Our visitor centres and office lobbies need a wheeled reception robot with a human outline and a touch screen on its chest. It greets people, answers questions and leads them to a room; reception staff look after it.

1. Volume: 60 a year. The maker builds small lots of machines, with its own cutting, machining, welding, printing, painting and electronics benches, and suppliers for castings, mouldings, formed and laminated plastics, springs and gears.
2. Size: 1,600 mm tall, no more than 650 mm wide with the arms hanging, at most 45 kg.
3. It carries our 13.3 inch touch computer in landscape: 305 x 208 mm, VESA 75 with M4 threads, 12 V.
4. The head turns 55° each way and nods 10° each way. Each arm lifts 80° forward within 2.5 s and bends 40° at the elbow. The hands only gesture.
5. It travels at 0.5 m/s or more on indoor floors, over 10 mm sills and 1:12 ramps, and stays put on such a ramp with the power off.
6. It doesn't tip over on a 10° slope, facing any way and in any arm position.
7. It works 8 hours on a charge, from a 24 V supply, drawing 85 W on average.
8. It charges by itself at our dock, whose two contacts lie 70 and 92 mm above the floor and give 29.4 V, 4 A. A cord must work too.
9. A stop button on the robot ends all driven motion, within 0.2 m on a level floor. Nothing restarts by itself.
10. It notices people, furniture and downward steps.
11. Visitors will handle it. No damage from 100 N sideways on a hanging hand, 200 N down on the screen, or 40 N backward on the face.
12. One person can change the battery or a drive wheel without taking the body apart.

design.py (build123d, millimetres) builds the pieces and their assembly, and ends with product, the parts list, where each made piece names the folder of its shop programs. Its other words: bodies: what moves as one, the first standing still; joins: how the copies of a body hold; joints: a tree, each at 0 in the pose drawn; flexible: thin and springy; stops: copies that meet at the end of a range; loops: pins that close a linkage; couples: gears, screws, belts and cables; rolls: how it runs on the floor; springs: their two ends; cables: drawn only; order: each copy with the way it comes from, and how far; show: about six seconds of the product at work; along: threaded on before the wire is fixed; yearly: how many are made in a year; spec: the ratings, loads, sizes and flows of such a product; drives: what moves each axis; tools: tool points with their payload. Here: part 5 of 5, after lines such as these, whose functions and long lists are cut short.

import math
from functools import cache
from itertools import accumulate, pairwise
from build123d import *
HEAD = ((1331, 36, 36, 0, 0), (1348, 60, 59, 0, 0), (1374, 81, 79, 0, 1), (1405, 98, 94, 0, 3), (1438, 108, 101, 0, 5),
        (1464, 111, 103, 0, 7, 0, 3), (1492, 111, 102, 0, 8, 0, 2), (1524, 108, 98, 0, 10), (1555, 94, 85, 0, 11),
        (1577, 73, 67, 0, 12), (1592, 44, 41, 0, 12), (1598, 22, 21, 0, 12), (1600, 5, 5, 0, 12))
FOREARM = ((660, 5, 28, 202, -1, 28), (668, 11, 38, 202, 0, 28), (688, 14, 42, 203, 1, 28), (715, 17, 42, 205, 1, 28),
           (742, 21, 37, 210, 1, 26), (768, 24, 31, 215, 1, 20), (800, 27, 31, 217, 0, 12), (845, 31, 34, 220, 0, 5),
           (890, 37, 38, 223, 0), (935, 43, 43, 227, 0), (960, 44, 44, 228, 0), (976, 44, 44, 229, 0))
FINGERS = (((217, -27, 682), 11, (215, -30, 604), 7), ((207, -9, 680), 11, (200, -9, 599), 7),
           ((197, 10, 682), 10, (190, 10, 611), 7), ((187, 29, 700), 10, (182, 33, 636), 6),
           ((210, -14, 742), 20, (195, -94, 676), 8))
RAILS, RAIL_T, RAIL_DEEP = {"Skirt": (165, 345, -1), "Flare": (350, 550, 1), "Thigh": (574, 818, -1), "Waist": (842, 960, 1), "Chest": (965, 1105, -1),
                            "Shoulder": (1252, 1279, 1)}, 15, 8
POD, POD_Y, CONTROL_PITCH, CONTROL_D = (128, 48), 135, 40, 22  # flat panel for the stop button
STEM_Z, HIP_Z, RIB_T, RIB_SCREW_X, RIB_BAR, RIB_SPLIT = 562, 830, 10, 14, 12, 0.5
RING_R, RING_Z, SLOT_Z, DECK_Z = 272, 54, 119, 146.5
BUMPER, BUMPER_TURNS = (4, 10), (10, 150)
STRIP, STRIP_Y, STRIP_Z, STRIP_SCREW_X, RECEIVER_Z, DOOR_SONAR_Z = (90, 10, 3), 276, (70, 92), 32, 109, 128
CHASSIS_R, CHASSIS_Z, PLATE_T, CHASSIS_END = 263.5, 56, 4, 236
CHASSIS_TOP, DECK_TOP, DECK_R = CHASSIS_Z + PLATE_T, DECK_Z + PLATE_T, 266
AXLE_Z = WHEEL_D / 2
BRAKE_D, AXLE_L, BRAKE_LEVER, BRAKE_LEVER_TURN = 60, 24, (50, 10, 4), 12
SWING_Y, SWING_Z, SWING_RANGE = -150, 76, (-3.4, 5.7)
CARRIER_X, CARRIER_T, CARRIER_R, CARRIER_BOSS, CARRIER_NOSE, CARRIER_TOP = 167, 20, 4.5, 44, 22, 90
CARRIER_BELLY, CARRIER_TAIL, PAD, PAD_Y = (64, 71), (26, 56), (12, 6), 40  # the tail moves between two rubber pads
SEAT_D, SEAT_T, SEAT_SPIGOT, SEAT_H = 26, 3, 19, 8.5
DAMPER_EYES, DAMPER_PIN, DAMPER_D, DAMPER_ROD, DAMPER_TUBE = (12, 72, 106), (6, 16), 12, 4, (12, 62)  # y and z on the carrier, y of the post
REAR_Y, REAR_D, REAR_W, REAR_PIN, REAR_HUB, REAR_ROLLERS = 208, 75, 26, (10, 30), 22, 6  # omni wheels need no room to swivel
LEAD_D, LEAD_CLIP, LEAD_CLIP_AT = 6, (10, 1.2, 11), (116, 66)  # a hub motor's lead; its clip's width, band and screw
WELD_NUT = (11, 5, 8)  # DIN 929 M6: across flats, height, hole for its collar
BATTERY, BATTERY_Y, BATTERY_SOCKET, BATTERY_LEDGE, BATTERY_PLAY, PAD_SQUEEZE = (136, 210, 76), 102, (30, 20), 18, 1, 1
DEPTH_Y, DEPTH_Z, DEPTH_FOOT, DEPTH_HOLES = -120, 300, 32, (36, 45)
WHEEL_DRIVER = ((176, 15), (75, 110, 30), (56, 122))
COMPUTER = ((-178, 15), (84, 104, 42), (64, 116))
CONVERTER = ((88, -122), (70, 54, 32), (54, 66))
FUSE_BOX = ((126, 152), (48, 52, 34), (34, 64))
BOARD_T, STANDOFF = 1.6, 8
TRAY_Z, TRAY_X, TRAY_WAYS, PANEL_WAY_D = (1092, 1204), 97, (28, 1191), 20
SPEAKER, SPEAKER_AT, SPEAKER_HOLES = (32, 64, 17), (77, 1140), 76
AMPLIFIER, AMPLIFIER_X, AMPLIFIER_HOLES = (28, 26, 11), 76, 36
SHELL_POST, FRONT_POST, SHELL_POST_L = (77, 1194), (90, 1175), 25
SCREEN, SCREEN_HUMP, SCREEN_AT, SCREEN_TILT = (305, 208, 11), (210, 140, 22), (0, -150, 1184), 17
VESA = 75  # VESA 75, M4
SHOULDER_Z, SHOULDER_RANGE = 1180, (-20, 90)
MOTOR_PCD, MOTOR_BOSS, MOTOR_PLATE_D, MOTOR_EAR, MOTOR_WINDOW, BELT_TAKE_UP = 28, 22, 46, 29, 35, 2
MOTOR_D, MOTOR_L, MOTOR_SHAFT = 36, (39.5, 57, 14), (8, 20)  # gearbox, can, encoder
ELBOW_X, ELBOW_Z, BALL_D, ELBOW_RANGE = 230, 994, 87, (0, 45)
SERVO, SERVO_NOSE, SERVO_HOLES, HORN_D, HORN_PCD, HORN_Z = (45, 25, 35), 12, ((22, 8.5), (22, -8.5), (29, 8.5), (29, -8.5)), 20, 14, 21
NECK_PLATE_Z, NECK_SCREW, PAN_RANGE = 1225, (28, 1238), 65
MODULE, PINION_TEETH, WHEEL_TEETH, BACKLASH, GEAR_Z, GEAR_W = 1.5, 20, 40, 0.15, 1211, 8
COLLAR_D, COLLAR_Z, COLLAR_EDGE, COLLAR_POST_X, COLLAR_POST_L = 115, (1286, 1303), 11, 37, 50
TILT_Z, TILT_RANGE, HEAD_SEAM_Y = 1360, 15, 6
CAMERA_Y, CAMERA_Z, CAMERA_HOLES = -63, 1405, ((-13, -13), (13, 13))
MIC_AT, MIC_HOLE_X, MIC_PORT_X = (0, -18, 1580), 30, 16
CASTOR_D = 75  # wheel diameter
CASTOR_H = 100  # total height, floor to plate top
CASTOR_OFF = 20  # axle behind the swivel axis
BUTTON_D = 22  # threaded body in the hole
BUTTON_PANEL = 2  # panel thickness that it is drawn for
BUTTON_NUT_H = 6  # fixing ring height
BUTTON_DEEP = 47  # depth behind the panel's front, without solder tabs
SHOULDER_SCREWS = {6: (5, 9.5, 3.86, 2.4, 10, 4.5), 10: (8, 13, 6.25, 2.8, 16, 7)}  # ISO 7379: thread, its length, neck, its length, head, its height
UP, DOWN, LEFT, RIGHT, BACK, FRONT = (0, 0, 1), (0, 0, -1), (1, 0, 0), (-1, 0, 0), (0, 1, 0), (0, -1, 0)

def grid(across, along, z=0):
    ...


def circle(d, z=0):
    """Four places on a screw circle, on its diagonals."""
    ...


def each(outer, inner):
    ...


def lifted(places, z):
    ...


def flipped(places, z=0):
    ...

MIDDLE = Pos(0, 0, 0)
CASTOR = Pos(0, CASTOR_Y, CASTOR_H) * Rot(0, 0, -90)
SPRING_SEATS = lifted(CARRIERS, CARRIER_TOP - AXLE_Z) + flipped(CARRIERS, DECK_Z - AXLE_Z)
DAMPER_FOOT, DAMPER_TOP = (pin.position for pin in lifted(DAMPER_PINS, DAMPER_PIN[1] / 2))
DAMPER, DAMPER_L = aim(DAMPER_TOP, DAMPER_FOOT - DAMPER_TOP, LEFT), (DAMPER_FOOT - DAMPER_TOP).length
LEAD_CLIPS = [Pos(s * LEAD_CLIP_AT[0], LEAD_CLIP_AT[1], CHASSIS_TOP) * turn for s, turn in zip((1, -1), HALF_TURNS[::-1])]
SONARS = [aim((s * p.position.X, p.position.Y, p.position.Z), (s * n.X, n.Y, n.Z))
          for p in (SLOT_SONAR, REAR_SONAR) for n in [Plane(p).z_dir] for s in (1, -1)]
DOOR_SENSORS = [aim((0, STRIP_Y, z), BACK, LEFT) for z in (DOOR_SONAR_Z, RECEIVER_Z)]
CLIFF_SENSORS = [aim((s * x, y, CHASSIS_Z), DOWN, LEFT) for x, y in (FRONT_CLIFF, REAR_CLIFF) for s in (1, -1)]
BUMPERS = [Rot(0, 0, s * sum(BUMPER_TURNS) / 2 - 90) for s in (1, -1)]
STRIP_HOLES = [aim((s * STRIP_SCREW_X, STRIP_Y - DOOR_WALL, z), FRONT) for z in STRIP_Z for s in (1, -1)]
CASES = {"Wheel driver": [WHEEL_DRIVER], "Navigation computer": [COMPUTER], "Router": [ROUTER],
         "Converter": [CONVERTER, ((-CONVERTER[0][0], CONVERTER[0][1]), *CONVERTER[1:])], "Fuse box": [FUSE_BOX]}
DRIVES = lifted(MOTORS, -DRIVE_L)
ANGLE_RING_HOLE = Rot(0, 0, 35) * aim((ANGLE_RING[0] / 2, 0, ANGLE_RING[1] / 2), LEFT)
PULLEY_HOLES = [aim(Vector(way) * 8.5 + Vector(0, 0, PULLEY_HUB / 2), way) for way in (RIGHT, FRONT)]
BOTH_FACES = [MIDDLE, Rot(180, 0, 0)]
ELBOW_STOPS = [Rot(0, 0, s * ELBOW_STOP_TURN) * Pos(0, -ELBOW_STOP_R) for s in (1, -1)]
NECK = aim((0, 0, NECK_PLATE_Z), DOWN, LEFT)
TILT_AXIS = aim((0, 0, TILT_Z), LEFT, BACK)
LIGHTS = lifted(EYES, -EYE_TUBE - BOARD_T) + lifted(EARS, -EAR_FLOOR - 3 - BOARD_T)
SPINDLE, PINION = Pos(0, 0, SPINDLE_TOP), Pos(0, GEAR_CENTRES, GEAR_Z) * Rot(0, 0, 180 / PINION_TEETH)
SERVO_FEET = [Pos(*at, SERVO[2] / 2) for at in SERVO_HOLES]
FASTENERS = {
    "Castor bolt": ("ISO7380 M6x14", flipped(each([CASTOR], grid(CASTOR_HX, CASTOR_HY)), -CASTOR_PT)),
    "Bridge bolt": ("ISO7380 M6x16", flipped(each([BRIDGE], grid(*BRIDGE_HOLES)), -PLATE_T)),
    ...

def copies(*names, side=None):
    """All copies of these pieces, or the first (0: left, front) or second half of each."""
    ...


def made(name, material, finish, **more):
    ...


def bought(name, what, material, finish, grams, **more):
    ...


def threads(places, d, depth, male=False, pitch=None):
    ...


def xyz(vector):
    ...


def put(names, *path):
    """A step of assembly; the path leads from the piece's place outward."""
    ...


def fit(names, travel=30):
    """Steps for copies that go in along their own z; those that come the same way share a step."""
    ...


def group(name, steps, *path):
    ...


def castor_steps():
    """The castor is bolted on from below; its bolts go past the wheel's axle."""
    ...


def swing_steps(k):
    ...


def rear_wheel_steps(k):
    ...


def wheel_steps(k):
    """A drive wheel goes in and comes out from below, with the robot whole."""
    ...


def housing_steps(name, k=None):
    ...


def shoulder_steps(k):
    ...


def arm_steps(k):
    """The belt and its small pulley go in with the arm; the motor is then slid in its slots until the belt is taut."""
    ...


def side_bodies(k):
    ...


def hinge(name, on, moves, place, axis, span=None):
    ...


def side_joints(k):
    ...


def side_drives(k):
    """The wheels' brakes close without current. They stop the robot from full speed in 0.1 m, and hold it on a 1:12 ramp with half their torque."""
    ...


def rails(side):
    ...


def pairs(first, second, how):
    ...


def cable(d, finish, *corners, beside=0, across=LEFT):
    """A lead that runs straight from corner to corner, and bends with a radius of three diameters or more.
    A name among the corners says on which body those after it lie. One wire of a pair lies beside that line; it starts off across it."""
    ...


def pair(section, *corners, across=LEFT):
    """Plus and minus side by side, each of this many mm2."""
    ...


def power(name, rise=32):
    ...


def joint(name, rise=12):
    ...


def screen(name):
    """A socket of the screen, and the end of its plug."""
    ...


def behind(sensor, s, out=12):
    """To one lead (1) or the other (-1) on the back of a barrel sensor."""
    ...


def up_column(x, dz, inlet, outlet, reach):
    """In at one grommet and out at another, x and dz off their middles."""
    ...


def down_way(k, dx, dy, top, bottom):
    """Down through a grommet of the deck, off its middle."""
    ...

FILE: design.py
def side_cables(k):
    s, side = 1 - 2 * k, ("left", "right")[k]
    way_x, way_z = TRAY_WAYS
    motor_end = [(DRIVES[k] * Pos(0, 0, -sum(MOTOR_L) - out)).position for out in (18, 0)]
    clip_x, clip_y, clip_z = LEAD_CLIPS[k].position + Vector(0, 0, LEAD_D / 2 + LEAD_CLIP[1])
    from_driver = [(DRIVER_X, 8, 174)] if s > 0 else [(DRIVER_X, -14, 174), (100, -14, 174), (80, -30, 172), (40, -36, 174), (-60, -36, 174), (-84, 8, 174)]
    from_computer = [(COMPUTER_X, 16, 188), (-100, 16, 188), (-40, 34, 194), (60, 34, 194)] if s > 0 else [(COMPUTER_X, 16, 170)]
    return [
        # The hub motor's lead has an in-line plug between clip and axle, so that the wheel comes out alone.
        cable(LEAD_D, BLACK, *from_driver, *down_way(k, 0, -2, 174, 124), (clip_x, clip_y + 30, 108), (clip_x, clip_y + 30, clip_z), (clip_x, 26, clip_z),
              "swing axle", (clip_x, 0, AXLE_Z), ((CARRIER_X + CARRIER_T / 2 - AXLE_L) * s, 0, AXLE_Z)),
        cable(3, BLACK, *from_computer, *down_way(k, -2 * s, 6, 194 - 24 * k, 136), (112 * s, 160, 136), *behind(SONARS[2 + k], s, 22)),
        cable(3, BLACK, *behind(SONARS[2 + k], -s, 40)[::-1], (104 * s, 130, 130), (104 * s, 30, 130), (106 * s, -16, 130), *behind(SONARS[k], -s)),
        cable(3, BLACK, *behind(SONARS[k], s, 14)[::-1], (114 * s, -44, 64), (114 * s, -190, 64), (112 * s, -196, 90), *behind(CLIFF_SENSORS[k], 0, 18)),
        cable(4, BLACK, *joint(f"{side} motor", 17), (20 * s, 42, 1081 + 5 * k), (-10 * s, 16 * s + 14, 1081 + 6 * k), (motor_end[0].X, motor_end[0].Y, 1083), *motor_end),
        cable(2.5, BLACK, *joint(f"{side} reader", 11), (s * (way_x + 1), 75, way_z + 4.5), (s * (way_x + 1), 30, way_z + 4.5), (40 * s, 0, 1202), (55 * s, 0, 1202)),
        cable(4, BLACK, *joint(f"{side} elbow", 20), (s * (way_x + 4), 40, way_z - 1), (22 * s, 22, 1184), (22 * s, 0, SHOULDER_Z),
              f"{side} upper arm", (60 * s, 0, SHOULDER_Z), (232 * s, 0, SHOULDER_Z), (ELBOW_X * s, 0, 1090), (ELBOW_X * s, 0, ELBOW_Z + SERVO[0] - SERVO_NOSE)),
        cable(2.5, BLACK, (AMPLIFIER_X - 14, 2 * s - 61, 1157), (53, 2 * s - 61, 1157), (53, 2 * s - 61, 1088), (45 * s, -44, 1088), (45 * s, 30, 1088),
              (64 * s, 62, 1088), ((SPEAKER_AT[0] - 10) * s, 62, SPEAKER_AT[1] - SPEAKER[1] / 2)),
        cable(WIRE[1.5], (RED, BLACK)[k], *[at + Vector(2.5 * s, 0, 0) for at in power("strips", 66 - 5 * k)], *down_way(3, 2 * s, -3 + s, 230 - 5 * k, STRIP_Z[k]), STRIP_HOLES[2 * k + 1].position),
    ]


def up_neck(x, y):
    """Through the hollow spindle, and round the tilt servo."""
    return [(x, y, 1188), "neck", (x, y, 1250), (x, y, 1308), (x + 5, 24 + y, 1324), (x + 5, 25 + y, 1350)]


def at_light(k, s):
    """To the inlet (1) or outlet (-1) on the back of a light board."""
    return [(LIGHTS[k] * Pos(s * 9, 0, z)).position for z in (-24, -6)]


def bumper_end(k, turn, rise):
    """One end of a bumper switch, or a point above it."""
    return (BUMPERS[k] * Rot(0, 0, turn * (BUMPER_TURNS[1] - BUMPER_TURNS[0] - 1) / 2) * Pos(CHASSIS_R + BUMPER[0] / 2 - rise / 10, 0, RING_Z + BUMPER[1] + rise)).position


BLACK, RED, BLUE = "black rubber", "red rubber", "blue rubber"
WIRE = {0.75: 2.4, 1.5: 3, 2.5: 3.6, 4: 4.5, 6: 5.5}  # silicone wire: mm2 and outside diameter
DRIVER_X, COMPUTER_X, FUSES_X = WHEEL_DRIVER[0][0] - WHEEL_DRIVER[1][0] / 2, COMPUTER[0][0] + COMPUTER[1][0] / 2, FUSE_BOX[0][0] - FUSE_BOX[1][0] / 2
CONVERTER_Y, FUSES_Y = CONVERTER[0][1] + CONVERTER[1][1] / 2, FUSE_BOX[0][1] - FUSE_BOX[1][1] / 2
PACK_PLUG = (BATTERY_SOCKET[0], BATTERY_Y + BATTERY[1] / 2, CHASSIS_TOP + BATTERY_SOCKET[1])
# Power runs in pairs of silicone wire, each sized for the fuse or current limit that feeds it. All other leads are sheathed cables with all cores of their plug.
# No two plugs of different voltage or job on the power and joint boards fit each other's sockets. Leads to arms and head are threaded small
# plug first. The circuit's ground is tied to the deck by one post of the power board.
# To change the pack, the door comes off on the slack of its leads, and the pack's plug is pulled and pushed up into its grommet.
# Rails:
#   24 V, 40 A, 6 mm2: battery, with a fuse of its own at the cells, and main fuse. The main switch carries only converter 2 and the control
#     circuit, 5 A, on 0.75 mm2 behind 7.5 A.
#   Control circuit, 24 V, 3 A: turning the main switch to start latches a relay through one contact of the stop button. The other contact and
#     that relay feed the wheel driver's enable input and brake contact and, after a precharge that is then switched out, the power relays. The stop
#     button or a charging cord drops the latch, and the drives stay dead until the next start. The computer reads latch, wheel bus, dock and cord.
#   Brakes, 24 V, 2 x 0.33 A: the wheel driver's brake contact opens them only while its motors hold, and lets them close if it trips or loses
#     its supply. The main switch at push free opens them with all else off. With a flat pack, the lever of each does.
#   Wheel bus, 24 V, 30 A relay, 25 A fuse, 4 mm2: wheel driver (2 hub motors with encoders, 4.2 A each, 12 A for a second). Both bumper switches
#     lie on its quick-stop input.
#   Motor bus, 24 V, two 16 A relays in series: joint board (5 A fuse, 0.75 mm2; 2 bridges for the shoulder motors, 1 A each, limited to 1.8 A)
#     and converter 1 (15 A fuse, 2.5 mm2; 11 A at most).
#   Each converter gives 20 A at most, on 4 mm2 to the fuse box.
#   Servo bus, 12 V, 15 A fuse, 2.5 mm2: converter 1, through the joint board and a 5 A fuse each to the 4 bus servos (0.5 mm2; 1.4 A each, 4.2 A
#     stalled). With all four stalled it drops 0.3 V.
#   12 V, 0.75 mm2: converter 2, not cut by the stop button: navigation computer (3 A fuse), which passes it on to the router, and screen
#     (5 A fuse), which passes it on to the amplifier with the sound.
#   5 V: the computer's USB for scanner and depth camera, and its three RS-485 chains: rear sonar, slot sonar and front cliff sensor of each side,
#     and the door's sonar, dock receiver and cliff sensors; the screen's USB for face camera and microphone; 1 A on the joint board for its
#     controller, the motor encoders, the angle readers and the 4 light boards.
#   Charge, 29.4 V, 4 A: dock strips (1.5 mm2) or socket (0.75 mm2), each through its own diode, and a 5 A fuse.
# At work it draws 85 W: electronics 53, brakes 16, relays and lights 4, motion and speech 12. Nine tenths of the pack's 840 Wh last 8.9 h.
CABLES = [
    *pair(6, PACK_PLUG, (PACK_PLUG[0], 242, PACK_PLUG[2]), *down_way(2, 0, 1, 132, 210), *power("battery", 46)[::-1]),
    *pair(4, *power("wheels", 40), (108, 48, 170), (DRIVER_X, 48, 170)),
    *pair(2.5, *power("servos"), (74, 10, 200), (74, -60, 174), (74, CONVERTER_Y, 174)),
    *pair(0.75, *power("logic"), (-88, 110, 196), (-88, 50, 158), (-88, CONVERTER_Y, 158)),
    *pair(4, (99, CONVERTER_Y, 160), (99, 70, 160), (134, 100, 160), (134, FUSES_Y, 160)),
    *pair(4, (-72, CONVERTER_Y, 162), (-72, -70, 162), (88, -70, 162), (88, 76, 160), (118, 104, 160), (118, FUSES_Y, 160)),
    *pair(0.75, (FUSES_X, 166, 177), (88, 166, 177), (66, 164, 204), (-110, 164, 204), (-186, 110, 180), (-186, 67, 180), across=BACK),
    *pair(0.75, (FUSES_X, 150, 177), (88, 150, 177), (50, 140, 219), (-3.5, 120, 219), *up_column(-3.5, 3.5, 0, 3, 46), (10, -64, 1060), (10, -64, 1136), *screen("supply")[::-1], across=BACK),
    *pair(2.5, (FUSES_X, 135, 177), (86, 135, 177), (50, 114, 218), (4, 100, 218), *up_column(4, 3, 0, 2, 54), (0, 54, 1074), (0, 45, 1092), (0, 45, 1135), (0, 39, 1160),
          (0, 39, TRAY_WAYS[1] + 2), *joint("servo bus", 23)[::-1], across=BACK),
    *pair(0.75, *power("joints", 30), *up_column(4, -4, 0, 2, 40), (16, 46, 1046), *joint("motor bus", 28)[::-1]),
    *pair(0.75, *power("socket", 60), *up_column(4, 3.5, 4, 1, 50), (CONTROL_PITCH, 62, HIP_Z), (CONTROL_PITCH, POD_Y - BUTTON_DEEP, HIP_Z)),
    cable(7.5, BLACK, *power("switch", 70), *up_column(-4.3, 0, 4, 1, 58), (-CONTROL_PITCH, 58, HIP_Z), (-CONTROL_PITCH, POD_Y - BUTTON_DEEP, HIP_Z)),
    cable(5, BLACK, *power("stop", 56), (3.5, 120, 238), *up_column(3.5, -3.5, 4, 1, 58), (0, 62, HIP_Z), (0, POD_Y - BUTTON_DEEP, HIP_Z)),
    cable(4, BLACK, *power("brakes", 38), (-10, 62, 168), (DRIVER_X, 62, 168)),
    cable(3, BLACK, *power("status"), (-110, 54, 180), (COMPUTER_X, 54, 180)),
    cable(4, RED, (-166, 67, 166), (-166, 110, 166), (-134, 110, 166)),
    cable(4, BLUE, (COMPUTER_X, 34, 174), (-80, 34, 174), (-50, 34, 160), (50, 34, 160), (80, 34, 174), (DRIVER_X, 34, 174)),
    cable(4, BLACK, (COMPUTER_X, -16, 172), (-114, -16, 172), (-44, -84, 192), (-42, -160, 168), (-19, -160, 163)),
    cable(4, BLACK, (COMPUTER_X, -28, 184), (-115, -28, 184), (-66, -134, DEPTH_Z), (-45, -134, DEPTH_Z)),
    cable(5, BLUE, (-112, 96, 163), (-112, 76, 163), (-104, 76, 208), (-50, 104, 212), (-4.5, 104, 212), *up_column(-4.5, -3, 0, 3, 58), (-12, -64, 1136), *screen("network")[::-1]),
    cable(3, BLACK, (DRIVER_X, 14, 164), *down_way(0, 5, 4, 164, 135), (121, 60, 138), (121, 150, 138), bumper_end(0, 1, 60), bumper_end(0, 1, 0)),
    cable(3, BLACK, bumper_end(0, -1, 0), bumper_end(0, -1, 44), bumper_end(1, 1, 44), bumper_end(1, 1, 0)),
    cable(3, BLACK, (-156, 67, 186), (-156, 100, 186), (-80, 204, 190), *down_way(3, -3, 4, 236, DOOR_SONAR_Z), *behind(DOOR_SENSORS[0], 1, 16)),
    *[cable(2.5, BLACK, *behind(a, -1, 14)[::-1], *behind(b, 1, 14)) for a, b in pairwise([*DOOR_SENSORS, *CLIFF_SENSORS[2:]])],
    cable(3, BLACK, *screen("sound"), (24, -78, 1146), (34, -70, 1120), (68, -68, 1120), (68, -60, 1144)),
    cable(3, BLACK, *screen("joints"), (-3, -70, 1157), (-3, -45, 1157), (-20, 10, 1170), (-27, 40, 1186), (-27, 77, 1186), *joint("data", 11)[::-1]),
    cable(4, BLACK, *joint("pan", 6), (24, 67, 1191), (24, 36, 1191), (54, 45, 1200), (54, 45, 1240), (33, 45, 1240)),
    cable(4, BLACK, *joint("tilt", 6), (-24, 67, 1191), (-24, 30, 1191), *up_neck(-2.5, 2)[:3], (-2.5, 2, 1327)),
    cable(3, BLACK, *joint("lights", 11), (27, 77, 1186), (27, 44, 1186), (14, 24, 1186), *up_neck(2.5, 2), "head", (10, 26, 1410), (40, 16, 1466), *at_light(2, 1)),
    *[cable(3, BLACK, "head", *at_light(a, -1)[::-1], *at_light(b, 1)) for a, b in ((2, 0), (0, 1), (1, 3))],
    cable(3.5, BLACK, *screen("camera"), (3, -70, 1157), (3, -45, 1157), (0, -3, 1165), *up_neck(0, -3)[1:], "head", (0, 20, 1408), (0, -40, 1407), (0, -61, CAMERA_Z)),
    cable(3, BLACK, "head", (8, -61, CAMERA_Z + 8), (26, -45, 1430), (28, -30, 1490), (4, -18, 1550), (0, -18, MIC_AT[2] - 5)),
    *side_cables(0), *side_cables(1),
]

STEEL, SHEET, ALLOY, WHITE, GREY = "mild steel S235", "aluminium 5052-H32", "aluminium 6061-T6", "white paint", "#565b62 paint"
HUB_MOTOR = "hub servo motor 4 inch, 24 V 100 W, 3 N m, with tyre, Hall sensors, encoder and spring-applied brake 1.5 N m, 24 V 8 W, with latching hand release"
SWIVEL = "swivel castor, top plate 60 x 60, 75 x 25 rubber, offset 20, 60 kg"
OIL_DAMPER = "oil damper with bushed eyes 4/12, stroke 20, length 114, 200 N at 50 mm/s both ways"
GEAR_MOTOR = "gear motor with planetary gearbox 100:1 and encoder, diameter 36, 24 V 1 A, 60 rpm, 3 N m"
BUS_SERVO = "double-shaft bus servo 45 x 25 x 35, 12 V, 1.6 N m at 1.4 A, stalls at 4.9 N m and 4.2 A, magnetic encoder"
TABLET = "13.3 inch touch computer, 12 V 24 W, VESA 75"
STOP_BUTTON = "emergency stop button 22 mm, 40 mm head, twist release, 2 NC"
CABLE_BUSH = "slit, ribbed push-in cable bush for a 14 mm bore"
CONTROL_THREAD = threads([MIDDLE], CONTROL_D, 13, True, 1.5)

product = {
    "name": "Reception robot with chest screen",
    "yearly": 60,
    "pieces": {
        **made("Front shell", "ABS", WHITE), **made("Back shell", "ABS", WHITE), **made("Base ring", "ABS", WHITE),
        **made("Sensor window", "acrylic", "#3d4248 plastic"), **made("Skirt hatch", "ABS", GREY), **made("Hip hatch", "PA12", GREY),
        **made("Stem rib", "ABS", "black plastic"), **made("Hip rib", "ABS", "black plastic"), **made("Hem block", "ABS", "black plastic"),
        **{name: entry for rail in RAILS for name, entry in made(f"{rail} rail", "ABS", "white plastic").items()}, **made("Window frame", "ABS", "black plastic"),
        **made("Battery door", "PA12", WHITE), **made("Charge strip", "brass C260", "nickel"),
        **made("Collar", "PA12", GREY), **made("Neck sleeve", "PA12", WHITE), **made("Face shell", "PA12", WHITE), **made("Head back", "PA12", WHITE),
        **made("Eye ring", "acrylic", "#fffbe6 plastic"), **made("Ear lens", "acrylic", "#fffbe6 plastic"),
        **made("Pupil", "acrylic", "black plastic"), **made("Mouth pane", "acrylic", "black plastic"),
        **made("Upper arm", "PA12", WHITE), **made("Elbow cover", "PA12", "#9a9c9f paint"),
        **made("Left forearm", "PA12", WHITE), **made("Right forearm", "PA12", WHITE),
        **made("Chassis", STEEL, "black paint"), **made("Castor bridge", STEEL, "black paint"), **made("Backstop", SHEET, "aluminium"),
        **made("Wheel carrier", ALLOY, "aluminium"), **made("Cross beam", ALLOY, "aluminium"), **made("Axle cap", "structural steel S355", "zinc steel"),
        **made("Wheel spring", "spring steel", "zinc steel"), **made("Spring seat", "acetal (POM)", "black plastic"),
        **made("Rear block", ALLOY, "aluminium"), **made("Square post", ALLOY, "aluminium"),
        **made("Pivot block", ALLOY, "aluminium"), **made("Pivot pin", "stainless steel 303", "stainless steel"), **made("Pillar", ALLOY, "aluminium"), **made("Deck", SHEET, "aluminium"),
        **made("Depth bracket", "steel DC01", "zinc steel"), **made("Column", STEEL, "black paint"),
        **made("Column foot", STEEL, "black paint"), **made("Column cap", STEEL, "black paint"),
        **made("Chest frame", SHEET, "aluminium"), **made("Front plate", SHEET, "aluminium"), **made("Rear tray", SHEET, "aluminium"),
        **made("Neck plate", SHEET, "aluminium"), **made("Screen arm", "steel DC01", WHITE), **made("Screen bracket", "steel DC01", WHITE),
        **made("Shoulder housing", ALLOY, "aluminium"), **made("Shoulder spacer", ALLOY, "aluminium"), **made("Shaft sleeve", ALLOY, "aluminium"),
        **made("Shoulder shaft", ALLOY, "aluminium"), **made("Stop arm", "steel C45", "blackened steel"),
        **made("Motor plate", STEEL, "zinc steel"), **made("Drive housing", ALLOY, "aluminium"), **made("Drive shaft", "steel C45", "blackened steel"),
        **made("Arm bar", ALLOY, "aluminium"), **made("Elbow plate", ALLOY, "aluminium"), **made("Yoke block", ALLOY, "aluminium"),
        **made("Trunnion", ALLOY, "aluminium"), **made("Fork cheek", "structural steel S355", "zinc steel"), **made("Fork block", ALLOY, "aluminium"),
        **made("Neck housing", ALLOY, "aluminium"), **made("Neck spacer", ALLOY, "aluminium"), **made("Neck spindle", ALLOY, "aluminium"),
        **made("Pan wheel", ALLOY, "aluminium"), **made("Pan pinion", "steel C45", "blackened steel"),
        **made("Tilt bracket", "steel DC01", "zinc steel"), **made("Head fork", "steel DC01", "zinc steel"),
        **made("Power board", "FR4", "green"), **made("Joint board", "FR4", "green"), **made("Light board", "FR4", "white"),
        **bought("Hub motor stator", HUB_MOTOR, "steel", "black paint", 1050), **bought("Drive wheel", HUB_MOTOR, "rubber", "black rubber", 700),
        **bought("Castor plate", SWIVEL, "zinc steel", "black paint", 110), **bought("Castor fork", SWIVEL, "zinc steel", "black paint", 170),
        **bought("Castor wheel", SWIVEL, "rubber", "black rubber", 92),
        **bought("Castor nut", "hexagon weld nut DIN 929 M6", "steel", "black paint", 3, threads=threads([Pos(0, 0, WELD_NUT[1])], 6, WELD_NUT[1] + 0.8)),
        **bought("Rear wheel", "double omni wheel 75 x 26 with rubber rollers and ball bearings, bore 10, 30 kg", "PA6", "black plastic", 130),
        **{name: {"bought": f"shoulder screw {d} x {length}, M{thread}, ISO 7379, 12.9", "material": "alloy steel 12.9", "finish": "blackened steel", "grams": grams,
                  "threads": threads([Pos(0, 0, -relief)], thread, deep - relief, True)}
           for name, (d, length), grams in (("Rear axle", REAR_PIN, 32.7), ("Damper pin", DAMPER_PIN, 7.3)) for thread, deep, _, relief, _, _ in [SHOULDER_SCREWS[d]]},
        **bought("Damper tube", OIL_DAMPER, "steel", "black paint", 38), **bought("Damper rod", OIL_DAMPER, "steel", "bright steel", 14),
        "Rubber pad": {"bought": "FOOT {}x{}".format(*PAD)},
        **bought("Pivot bush", "wrapped composite bush 10 x 12 x 20", "mild steel strip with sintered bronze and PTFE lining", "tin-plated steel", 5),
        **bought("Battery", "lithium-ion battery pack 24 V 35 Ah, 40 A, 60 A for 10 s, with 40 A fuse, protection board and thermistor", "ABS", "#2456a6 plastic", 4900),
        **bought("Fuse box", "covered blade fuse box, three separate ways and a minus bar, 32 V, with fuses of 15, 5 and 3 A", "PA6", "black plastic", 80),
        **bought("Wheel driver", "two-channel servo driver for hub motors, 24 V, 2 x 15 A, CAN, with enable and quick-stop inputs, brake contact and brake terminals", "aluminium", "black paint", 330),
        **bought("Navigation computer", "fanless navigation computer with inertial sensor and 24 V inputs, 12 V 15 W", "aluminium", "dark grey paint", 450),
        **bought("Router", "wireless router, 12 V 3 W", "ABS", "black plastic", 70),
        **bought("Converter", "DC converter, 18 to 36 V in, 12 V 20 A out", "aluminium", "aluminium", 260),
        **bought("Laser scanner", "2D laser scanner, 5 V 2 W, USB", "PC", "black plastic", 120),
        **bought("Depth camera", "stereo depth camera, 5 V 3 W, USB", "aluminium", "dark grey paint", 75,
                 threads=threads(flipped([Pos(s * DEPTH_HOLES[1] / 2, 0) for s in (1, -1)]), 3, 6)),
        **bought("Sonar", "ultrasonic range sensor 14 mm, 5 V, RS-485", "ABS", "white plastic", 6),
        **bought("Cliff sensor", "infrared floor sensor 14 mm, 5 V, RS-485", "ABS", "black plastic", 6),
        **bought("Dock receiver", "two-channel infrared docking receiver 14 mm, 5 V, RS-485", "ABS", "black plastic", 6),
        **bought("Bumper switch", "self-adhesive ribbon switch 10 x 4, 650 long, 24 V, with end resistor", "rubber", "black rubber", 30),
        **bought("Speaker", "boxed loudspeaker 4 ohm 5 W", "ABS", "black plastic", 45),
        **bought("Amplifier", "stereo amplifier module, 12 V, 2 x 5 W", "ABS", "black plastic", 12),

        **bought("Screen case", TABLET, "aluminium", "#d8d8d6 paint", 950, threads=threads(flipped(grid(VESA, VESA), -SCREEN_HUMP[2]), 4, 8)),
        **bought("Screen glass", TABLET, "glass", "#0b0a0a plastic", 220),
        **bought("Shoulder motor", GEAR_MOTOR, "steel", "zinc steel", 395, threads=threads(circle(MOTOR_PCD), 3, 7)),
        **bought("Shoulder motor shaft", GEAR_MOTOR, "steel", "bright steel", 14),
        **bought("Motor pulley", "timing pulley HTD 5M, 16 teeth, 15 mm belt, two flanges, bore 8", "aluminium 6061", "aluminium", 24,
                 threads=threads(PULLEY_HOLES, 4, 4.5)),
        **bought("Shoulder pulley", "timing pulley HTD 5M, 32 teeth, 15 mm belt, no flanges, bore 25 with keyway", "aluminium 6061", "aluminium", 82),
        **bought("Belt", "timing belt HTD 270-5M-15", "rubber", "black rubber", 16, flexible=True),
        **bought("Angle ring", "magnetic encoder ring 36 x 25 x 8 with set screw, absolute", "steel", "black", 31, threads=threads([ANGLE_RING_HOLE], 3, 5.5)),
        **bought("Angle reader", "magnetic encoder read head, 5 V, absolute, PWM", "PA6", "black plastic", 4),
        **bought("Servo case", BUS_SERVO, "aluminium", "black paint", 72, threads=threads(each(BOTH_FACES, SERVO_FEET), 3, 7)),
        **bought("Servo output", BUS_SERVO, "aluminium", "aluminium", 13, threads=threads(each(BOTH_FACES, circle(HORN_PCD, HORN_Z)), 3, 4.9)),
        **bought("Button body", STOP_BUTTON, "PA6", "black plastic", 14, threads=CONTROL_THREAD), **bought("Button head", STOP_BUTTON, "PA6", "red plastic", 14),
        **bought("Button nut", STOP_BUTTON, "PA6", "grey plastic", 4, threads=threads([Pos(0, 0, -BUTTON_PANEL)], BUTTON_D, BUTTON_NUT_H, pitch=1.5)),
        **bought("Button contacts", STOP_BUTTON, "PA6", "grey plastic", 27),
        **bought("Main switch", "selector switch 22 mm: push free, off, on, and start with spring return, 3 NO, 24 V 10 A", "PA6", "black plastic", 40, threads=CONTROL_THREAD),
        **bought("Charge socket", "panel charging socket 22 mm, 30 V 5 A", "PA6", "black plastic", 20, threads=CONTROL_THREAD),
        **bought("Control nut", "fixing ring M22 x 1.5", "PA6", "grey plastic", 4, threads=threads([Pos(0, 0, 6)], CONTROL_D, 6, pitch=1.5)),
        **bought("Face camera", "camera module 32 x 32, 5 V 1 W, USB", "FR4", "black plastic", 9),
        **bought("Microphone", "two-microphone array module, 5 V, USB", "FR4", "green", 6),
        **bought("Grommet", "rubber grommet for a 25 mm hole, 25 x 19, 2 mm panel", "rubber", "black rubber", 3, flexible=True),
        **bought("Deck grommet", "rubber grommet for a 25 mm hole, 25 x 19, 4 mm panel", "rubber", "black rubber", 3, flexible=True),
        **bought("Panel grommet", "rubber grommet for a 20 mm hole, 20 x 15, 3 mm panel", "rubber", "black rubber", 2, flexible=True),
        **bought("Shaft bush", CABLE_BUSH, "rubber", "black rubber", 0.8, flexible=True),
        **bought("Spindle bush", CABLE_BUSH, "rubber", "black rubber", 0.8, flexible=True),
        **bought("Lead clip", "nylon P-clip 6 mm, 10 wide, M4, black", "PA6", "black plastic", 0.7, flexible=True),
        **bought("Head grommet", "rubber grommet for a 16 mm hole, 16 x 12, 2 mm panel", "rubber", "black rubber", 1, flexible=True),
        **bought("Hatch washer", "self-adhesive rubber washer 3.4 x 12 x 1", "rubber", "black rubber", 0.1),
        **bought("Shell pad", "sealing washer 3.2 x 12 x 2.5, steel faced with rubber", "rubber", "white rubber", 0.6),
        **bought("Shoulder key", "square-ended parallel key DIN6885 B 8 x 7 x 25, steel C45", "steel C45", "bright steel", 11),
        **bought("Neck key", "parallel key DIN6885 A 5 x 5 x 10, steel C45", "steel C45", "bright steel", 2),
        **{f"{joint} {name}": {"bought": what, "material": "spring steel", "finish": "blackened spring steel", "grams": 2, "flexible": True}
           for joint in ("Shoulder", "Neck")
           for name, what in (("shaft clip", "shaft circlip DIN 471 25 x 1.2, groove 23.9 x 1.3"), ("bore clip", "bore circlip DIN 472 37 x 1.5, groove 39 x 1.6"))},
        **{name: {"bought": f"brass spacer M3 x {length}, male and female thread", "material": "brass", "finish": "brass",
                  "grams": round(0.22 * length, 1), "threads": threads([MIDDLE], 3, 6, True) + threads([Pos(0, 0, length)], 3, 6)}
           for name, length in (("Board post", STANDOFF), ("Shell post", SHELL_POST_L), ("Collar post", COLLAR_POST_L))},
        **{f"{joint} bearing {ring}": {"bought": f"BEARING {size}"} for joint, size in (("Shoulder", 6805), ("Elbow", 6805), ("Neck", 6805), ("Drive", 6801))
           for ring in ("inner", "outer")},
        **{name: {"bought": standard} for name, (standard, _) in FASTENERS.items()},
    },
    "bodies": {
        "frame": ["Chassis-1"],
        "swing axle": [*copies("Cross beam", "Beam screw", "Wheel carrier", "Pivot bush", "Hub motor stator", "Axle cap", "Axle screw"),
                       *copies("Spring seat", "Seat screw", "Damper pin", side=0)],
        "damper": ["Damper tube-1"], "damper rod": ["Damper rod-1"], "castor": ["Castor fork-1"], "castor wheel": ["Castor wheel-1"],
        **side_bodies(0), **side_bodies(1),
        "pinion": ["Servo output-3", *copies("Pan pinion", "Pinion screw")],
        "neck": ["Servo case-4", *copies("Neck spindle", "Neck key", "Pan wheel", "Neck shaft clip", "Neck bearing inner", "Pan stop pin",
                                         "Spindle bush", "Neck sleeve", "Neck screw", "Tilt bracket", "Tilt servo screw")],
        "head": ["Servo output-4", *copies("Head fork", "Tilt horn screw", "Face shell", "Face screw", "Head back", "Skull screw", "Eye ring", "Pupil",
                                           "Ear lens", "Mouth pane", "Light board", "Face camera", "Microphone", "Head board screw", "Head grommet")],
    },
    "joins": [
        ["Column-1", "Column foot-1", "weld"], ["Column-1", "Column cap-1", "weld"],
        *pairs(copies("Castor nut"), ["Castor bridge-1"] * 4, "weld"), *pairs(copies("Pivot bush", "Pivot pin"), copies("Wheel carrier", "Pivot block"), "press"),
        *pairs(copies("Rubber pad"), [f"{name}-1" for name in ("Chassis", "Deck", "Backstop", "Battery door") for _ in (0, 1)], "glue"),
        *pairs(copies("Bumper switch", "Sonar", "Dock receiver"), ["Base ring-1"] * 6 + ["Battery door-1"] * 2, "glue"),
        *pairs(copies("Cliff sensor"), ["Chassis-1"] * 2 + ["Battery door-1"] * 2, "glue"),
        *pairs(copies("Clinch nut"), ["Front plate-1"] * 4 + ["Rear tray-1"] * 4 + ["Neck plate-1"] * 4 + ["Front plate-1"] * 4, "press"),
        *pairs(copies("Flange dowel", "Pan stop pin"), copies("Shoulder shaft", "Neck spindle"), "press"),
        *pairs(copies("Yoke dowel"), sorted(copies("Yoke block") * 2), "press"),
        *pairs(copies("Elbow stop pin"), [f"{name}-{k}" for k in (1, 2) for name in ("Arm bar", "Elbow plate") for _ in ELBOW_STOPS], "press"),
        *pairs(copies("Pivot nut", "Tension nut"), ["Screen arm-1"] * 4 + sorted(copies("Motor plate") * 2), "press"),
        *pairs(copies("Drive bearing inner"), sorted(copies("Drive shaft") * 2), "press"),
        *pairs(copies("Shaft bush", "Spindle bush"), sorted(copies("Shoulder shaft") * 2) + ["Neck spindle-1"], "press"),
        # The knurled inserts are melted in
        *pairs(copies("Rib insert"), ["Stem rib-1"] * 2 + ["Hip rib-1"] * 2, "press"),
        *pairs(copies("Shell insert"), ["Stem rib-2", "Hem block-3", "Hem block-4", "Hip rib-2", "Hip rib-2"], "press"),
        *pairs(copies("Hatch insert"), ["Back shell-1"] * 4, "press"),
        # Frame, rails, front ribs and front hem blocks are bonded in on the bench with gap-filling methacrylate, so that each shell comes off by its screws.
        *pairs(["Window frame-1", *copies("Stem rib", "Hip rib", "Hem block", side=0)], ["Front shell-1"] * 5, "glue"), ["Sensor window-1", "Window frame-1", "glue"],
        *pairs(rails(-1), ["Front shell-1"] * 6, "glue"), *pairs(rails(1), ["Back shell-1"] * 6, "glue"),
        *pairs(copies("Eye ring", "Ear lens", "Mouth pane"), ["Face shell-1"] * 5, "glue"), *pairs(copies("Pupil"), copies("Eye ring"), "glue"),
    ],
    "joints": [hinge("swing", "frame", "swing axle", Pos(0, SWING_Y, SWING_Z), LEFT, SWING_RANGE), hinge("damper eye", "frame", "damper", DAMPER, LEFT),
               {**hinge("damper", "damper", "damper rod", DAMPER, xyz(Plane(DAMPER).z_dir)), "type": "slide"},
               hinge("swivel", "frame", "castor", CASTOR, UP),
               hinge("castor wheel", "castor", "castor wheel", CASTOR * Pos(-CASTOR_OFF, 0, CASTOR_D / 2 - CASTOR_H), LEFT), *side_joints(0), *side_joints(1),
               hinge("head pan", "frame", "neck", NECK, UP, (-PAN_RANGE, PAN_RANGE)),
               hinge("pan servo", "frame", "pinion", PINION, UP), hinge("head tilt", "neck", "head", TILT_AXIS, LEFT, (-TILT_RANGE, TILT_RANGE))],
    "loops": [{"between": ["damper rod", "swing axle"], "at": xyz(DAMPER_FOOT), "axis": list(LEFT)}],
    "stops": [{"joint": "swing", "at": at, "between": ["Wheel carrier-1", pad]} for at, pad in zip(SWING_RANGE, copies("Rubber pad")[:4:2])],
    "springs": [{"copy": f"Wheel spring-{k + 1}", "from": ["swing axle", xyz(low.position)], "to": ["frame", xyz(high.position)]}
                for k in (0, 1) for low, high in [lifted(SPRING_SEATS[k::2], SEAT_T)]],
    "couples": [*[{"follows": f"{side} shoulder motor", "drive": f"{side} shoulder", "between": copies("Motor pulley", "Shoulder pulley", side=k), "belt": f"Belt-{k + 1}"}
                  for k, side in enumerate(("left", "right"))],
                {"follows": "pan servo", "drive": "head pan", "ratio": -WHEEL_TEETH / PINION_TEETH, "between": ["Pan pinion-1", "Pan wheel-1"]}],
    "drives": [*side_drives(0), *side_drives(1),
               {"joint": "head pan", "by": ["Servo case-3", "Servo output-3"], "rated": 3, "peak": 9, "speed": 60},  # its metal gears and key bear the peak
               {"joint": "head tilt", "by": ["Servo case-4", "Servo output-4"], "rated": 1.6, "peak": 4.9, "speed": 45}],
    # The hands only gesture.
    "tools": [{"on": name, "at": [s * FINGERS[1][2][0], *FINGERS[1][2][1:]], "payload_kg": 0} for name, s in (("Left forearm-1", 1), ("Right forearm-1", -1))],
    "rolls": {"along": list(FRONT), "wheels": [["left wheel", "Drive wheel-1"], ["right wheel", "Drive wheel-2"],
                                               ["castor wheel", "Castor wheel-1"], ["left rear wheel", "Rear wheel-1"], ["right rear wheel", "Rear wheel-2"]]},
    "cables": CABLES,
    "order": [
        *put("Chassis-1"), *group("bridge", [*put("Castor bridge-1"), *fit(copies("Castor nut"))], (0, 0, 80)), *fit(copies("Bridge bolt"), 80), *fit(copies("Bridge nut"), 60),
        *fit(copies("Rubber pad")[:2], -30), *fit(copies("Cliff sensor")[:2]),
        *group("swing axle", [*put("Cross beam-1"), *swing_steps(0), *swing_steps(1)], (0, 0, 80)), *fit(copies("Pillar", "Square post", "Lead clip"), 80),
        *group("backstop", [*put("Backstop-1"), *fit(copies("Rubber pad")[4:6], -30)], (0, 0, 80)), *fit(copies("Pillar screw", "Clip screw", "Backstop screw"), 90),
        *castor_steps(), *rear_wheel_steps(0), *rear_wheel_steps(1), *fit(copies("Rear block bolt"), 60), *fit(copies("Rear block nut"), 90),
        *wheel_steps(0), *wheel_steps(1), *put(copies("Damper tube", "Damper rod"), (0, 25, 0), (0, 0, 80)), *fit(copies("Damper pin")), *fit(copies("Wheel spring"), 60),
        *group("deck", [
            *put("Deck-1"), *fit(copies("Deck grommet")), *fit(copies("Rubber pad")[2:4], -30), *fit(copies("Spring seat", side=1)), *fit(copies("Seat screw", side=1)),
            *group("column", [*put("Column foot-1"), *fit(["Column-1"]), *fit(["Column cap-1"]), *fit(copies("Grommet"))], (0, 0, 30)),
            *fit(copies("Foot washer")), *fit(copies("Foot bolt")), *fit(copies("Foot nut")),
            *group("ring", [*put("Base ring-1"), *fit(copies("Sonar")[:4]), *put(copies("Bumper switch"), (0, 0, -30))], (0, 0, -40)),
            *fit(copies("Ring screw"), 110)], (0, 0, 120)),
        *fit(copies("Deck screw")), *fit(copies(*CASES, "Laser scanner", "Depth bracket"), 50), *fit(copies("Case screw", "Scanner screw"), 50),
        *fit(["Depth camera-1"]), *fit(copies("Depth camera screw")),
        *fit(copies("Board post")[:6]), *fit(["Power board-1"]), *fit(copies("Board screw")[:6]),
        *fit(["Chest frame-1"]), *fit(copies("Frame screw"), 200), *shoulder_steps(0), *shoulder_steps(1),
        *group("neck drive", [
            *put("Neck plate-1"), *fit(copies("Clinch nut")[8:12]), *group("neck housing", housing_steps("Neck"), (0, 0, 30)), *fit(copies("Housing screw")[8:]),
            *put(["Servo case-3", "Servo output-3"], (0, 0, 70)), *fit(copies("Pan servo screw")), *fit(copies("Collar post"), 80),
            *group("spindle", [*put("Neck spindle-1"), *fit(["Pan stop pin-1", "Spindle bush-1"])], (0, 0, 100)), *put("Neck key-1", (0, 3.5, 0), (0, 0, -30)),
            *put("Pan wheel-1", (0, 0, -30)), *put("Neck shaft clip-1", (0, 0, -30)), *put("Pan pinion-1", (0, 0, -30)), *fit(copies("Pinion screw"))], (0, 0, 60)),
        *group("rear tray", [
            *put("Rear tray-1"), *fit(copies("Clinch nut")[4:8]), *fit(copies("Panel grommet")[1:]),
            *fit(copies("Board post")[6:]), *fit(["Joint board-1"]), *fit(copies("Board screw")[6:]),
            *fit(copies("Speaker") + copies("Shell post", side=1)), *fit(copies("Audio screw")[:4])], (0, 50, 0)),
        *group("front plate", [
            *put("Front plate-1"), *fit(copies("Clinch nut")[:4] + copies("Clinch nut")[12:]), *fit(["Amplifier-1", "Panel grommet-1", *copies("Shell post", side=0)]),
            *group("screen arm", [*put("Screen arm-1"), *[step for s, side in ((-1, 0), (1, 1)) for step in put(copies("Pivot nut", side=side), (8 * s, 0, 0), (0, -60, 0))]], (0, -30, 0)),
            *fit(copies("Screen arm screw") + copies("Audio screw")[4:], 90)], (0, -50, 0)),
        *fit(copies("Panel screw")), *arm_steps(0), *arm_steps(1),
        *fit(copies("Shell pad")[:4]),
        *group("front shell", [
            *put("Front shell-1"), *put("Window frame-1", (0, 150, 0)), *put("Sensor window-1", (0, -60, 0)), *put(rails(-1), (0, 30, 0)),
            *group("stem rib", [*put("Stem rib-1"), *fit(copies("Rib insert", side=0), 40)], (0, 150, 0)),
            *group("hip rib", [*put("Hip rib-1"), *fit(copies("Rib insert", side=1), 40)], (0, 150, 0)), *put(copies("Hem block", side=0), (0, 170, 0))], (0, -300, 0)),
        *put(copies("Stem rib", "Hip rib", side=1), (0, 200, 0)), *put(copies("Hem block", side=1), (0, 0, 10), (0, 200, 0)),
        *put(copies("Hem screw", side=0), (0, 0, 55), (0, 300, 0)), *fit(copies("Hem screw", side=1)), *fit(copies("Rib screw"), 130), *fit(copies("Shell insert")), *fit(copies("Shell pad")[4:6]), *fit(copies("Shell screw")[:2]),
        *fit(["Collar-1"], 60), *fit(copies("Collar screw"), 50), *fit(["Neck sleeve-1"]),
        *group("tilt drive", [*put(["Servo case-4", "Servo output-4"]), *put(copies("Tilt bracket"), (0, 0, -40)), *fit(copies("Tilt servo screw")),
                              *fit(["Head fork-1"], 40), *fit(copies("Tilt horn screw", "Head grommet"))], (0, 0, 80)),
        *fit(copies("Neck screw"), 200),
        *group("face", [*put("Face shell-1"), *fit(copies("Light board"), -30), *fit(["Face camera-1"], 90),
                        *put("Microphone-1", (0, 0, -8), (0, 60, 0)), *fit(copies("Head board screw"), 15), *fit(copies("Eye ring", "Ear lens", "Mouth pane")),
                        *fit(copies("Pupil"))], (0, -150, 0)),
        *fit(copies("Face screw"), 90), *put("Head back-1", (0, 130, 0)), *fit(copies("Skull screw"), 110),
        *group("screen", [*put(copies("Screen case", "Screen glass")), *fit(["Screen bracket-1"]), *fit(copies("VESA screw"))], (0, -60, 0)),
        *fit(copies("Pivot screw")),
        *group("back shell", [*put("Back shell-1"), *fit(copies("Hatch insert")), *put(rails(1), (0, -30, 0))], (0, 300, 0)),
        *fit(copies("Skirt screw")), *fit(copies("Shell pad")[6:]), *fit(copies("Shell screw")[2:]), *fit(copies("Hatch washer")),
        *put("Skirt hatch-1", (0, 0, 20), (0, 260, 0)), *fit(copies("Skirt hatch screw")),
        *group("controls", [*put("Hip hatch-1"), *fit(copies("Button body", "Button head", "Main switch", "Charge socket"), 60),
                            *fit(copies("Control nut"), 140), *fit(["Button nut-1"], -140), *fit(["Button contacts-1"], -140)], (0, 150, 0)),
        *fit(copies("Hip hatch screw")), *put("Battery-1", (0, 300, 0)),
        *group("door", [*put("Battery door-1"), *fit(copies("Charge strip")), *fit(copies("Strip screw"), 90), *fit(copies("Rubber pad")[6:], -30),
                        *fit(["Sonar-5", "Dock receiver-1", *copies("Cliff sensor", side=1)])], (0, 100, 0)), *fit(copies("Door screw"), 60),
    ],
    "show": [{"move": {"roll": 350}, "seconds": 1.2}, {"light": True, "seconds": 0.3},
             {"move": {"head pan": -40, "right shoulder": 75, "right elbow": 45}, "seconds": 1.4}, {"move": {"right elbow": 10, "head tilt": 12}, "seconds": 0.7},
             {"move": {"head pan": 45, "head tilt": -8, "right shoulder": 0, "right elbow": 0, "left shoulder": 60, "left elbow": 35}, "seconds": 1.6},
             {"move": {"head pan": 0, "head tilt": 0, "left shoulder": 0, "left elbow": 0}, "seconds": 1.2}],
    "spec": {"grams": 35000, "size": [None, None, HEAD[-1][0]], "volts": 24, "watts": 85, "run_hours": 8, "mates": [["Screen bracket-1", "VESA 75"]],
             # A visitor pulls a hand sideways until the wheels slip, leans on the screen, or pushes the head until the robot begins to tip.
             "loads": [{"on": "Left forearm-1", "newtons": 100, "way": list(LEFT), "at": [FOREARM[3][3], 0, FOREARM[3][0]]},
                       {"on": "Screen case-1", "newtons": 200, "way": list(DOWN)}, {"on": "Face shell-1", "newtons": 40, "way": list(BACK)}]},
}
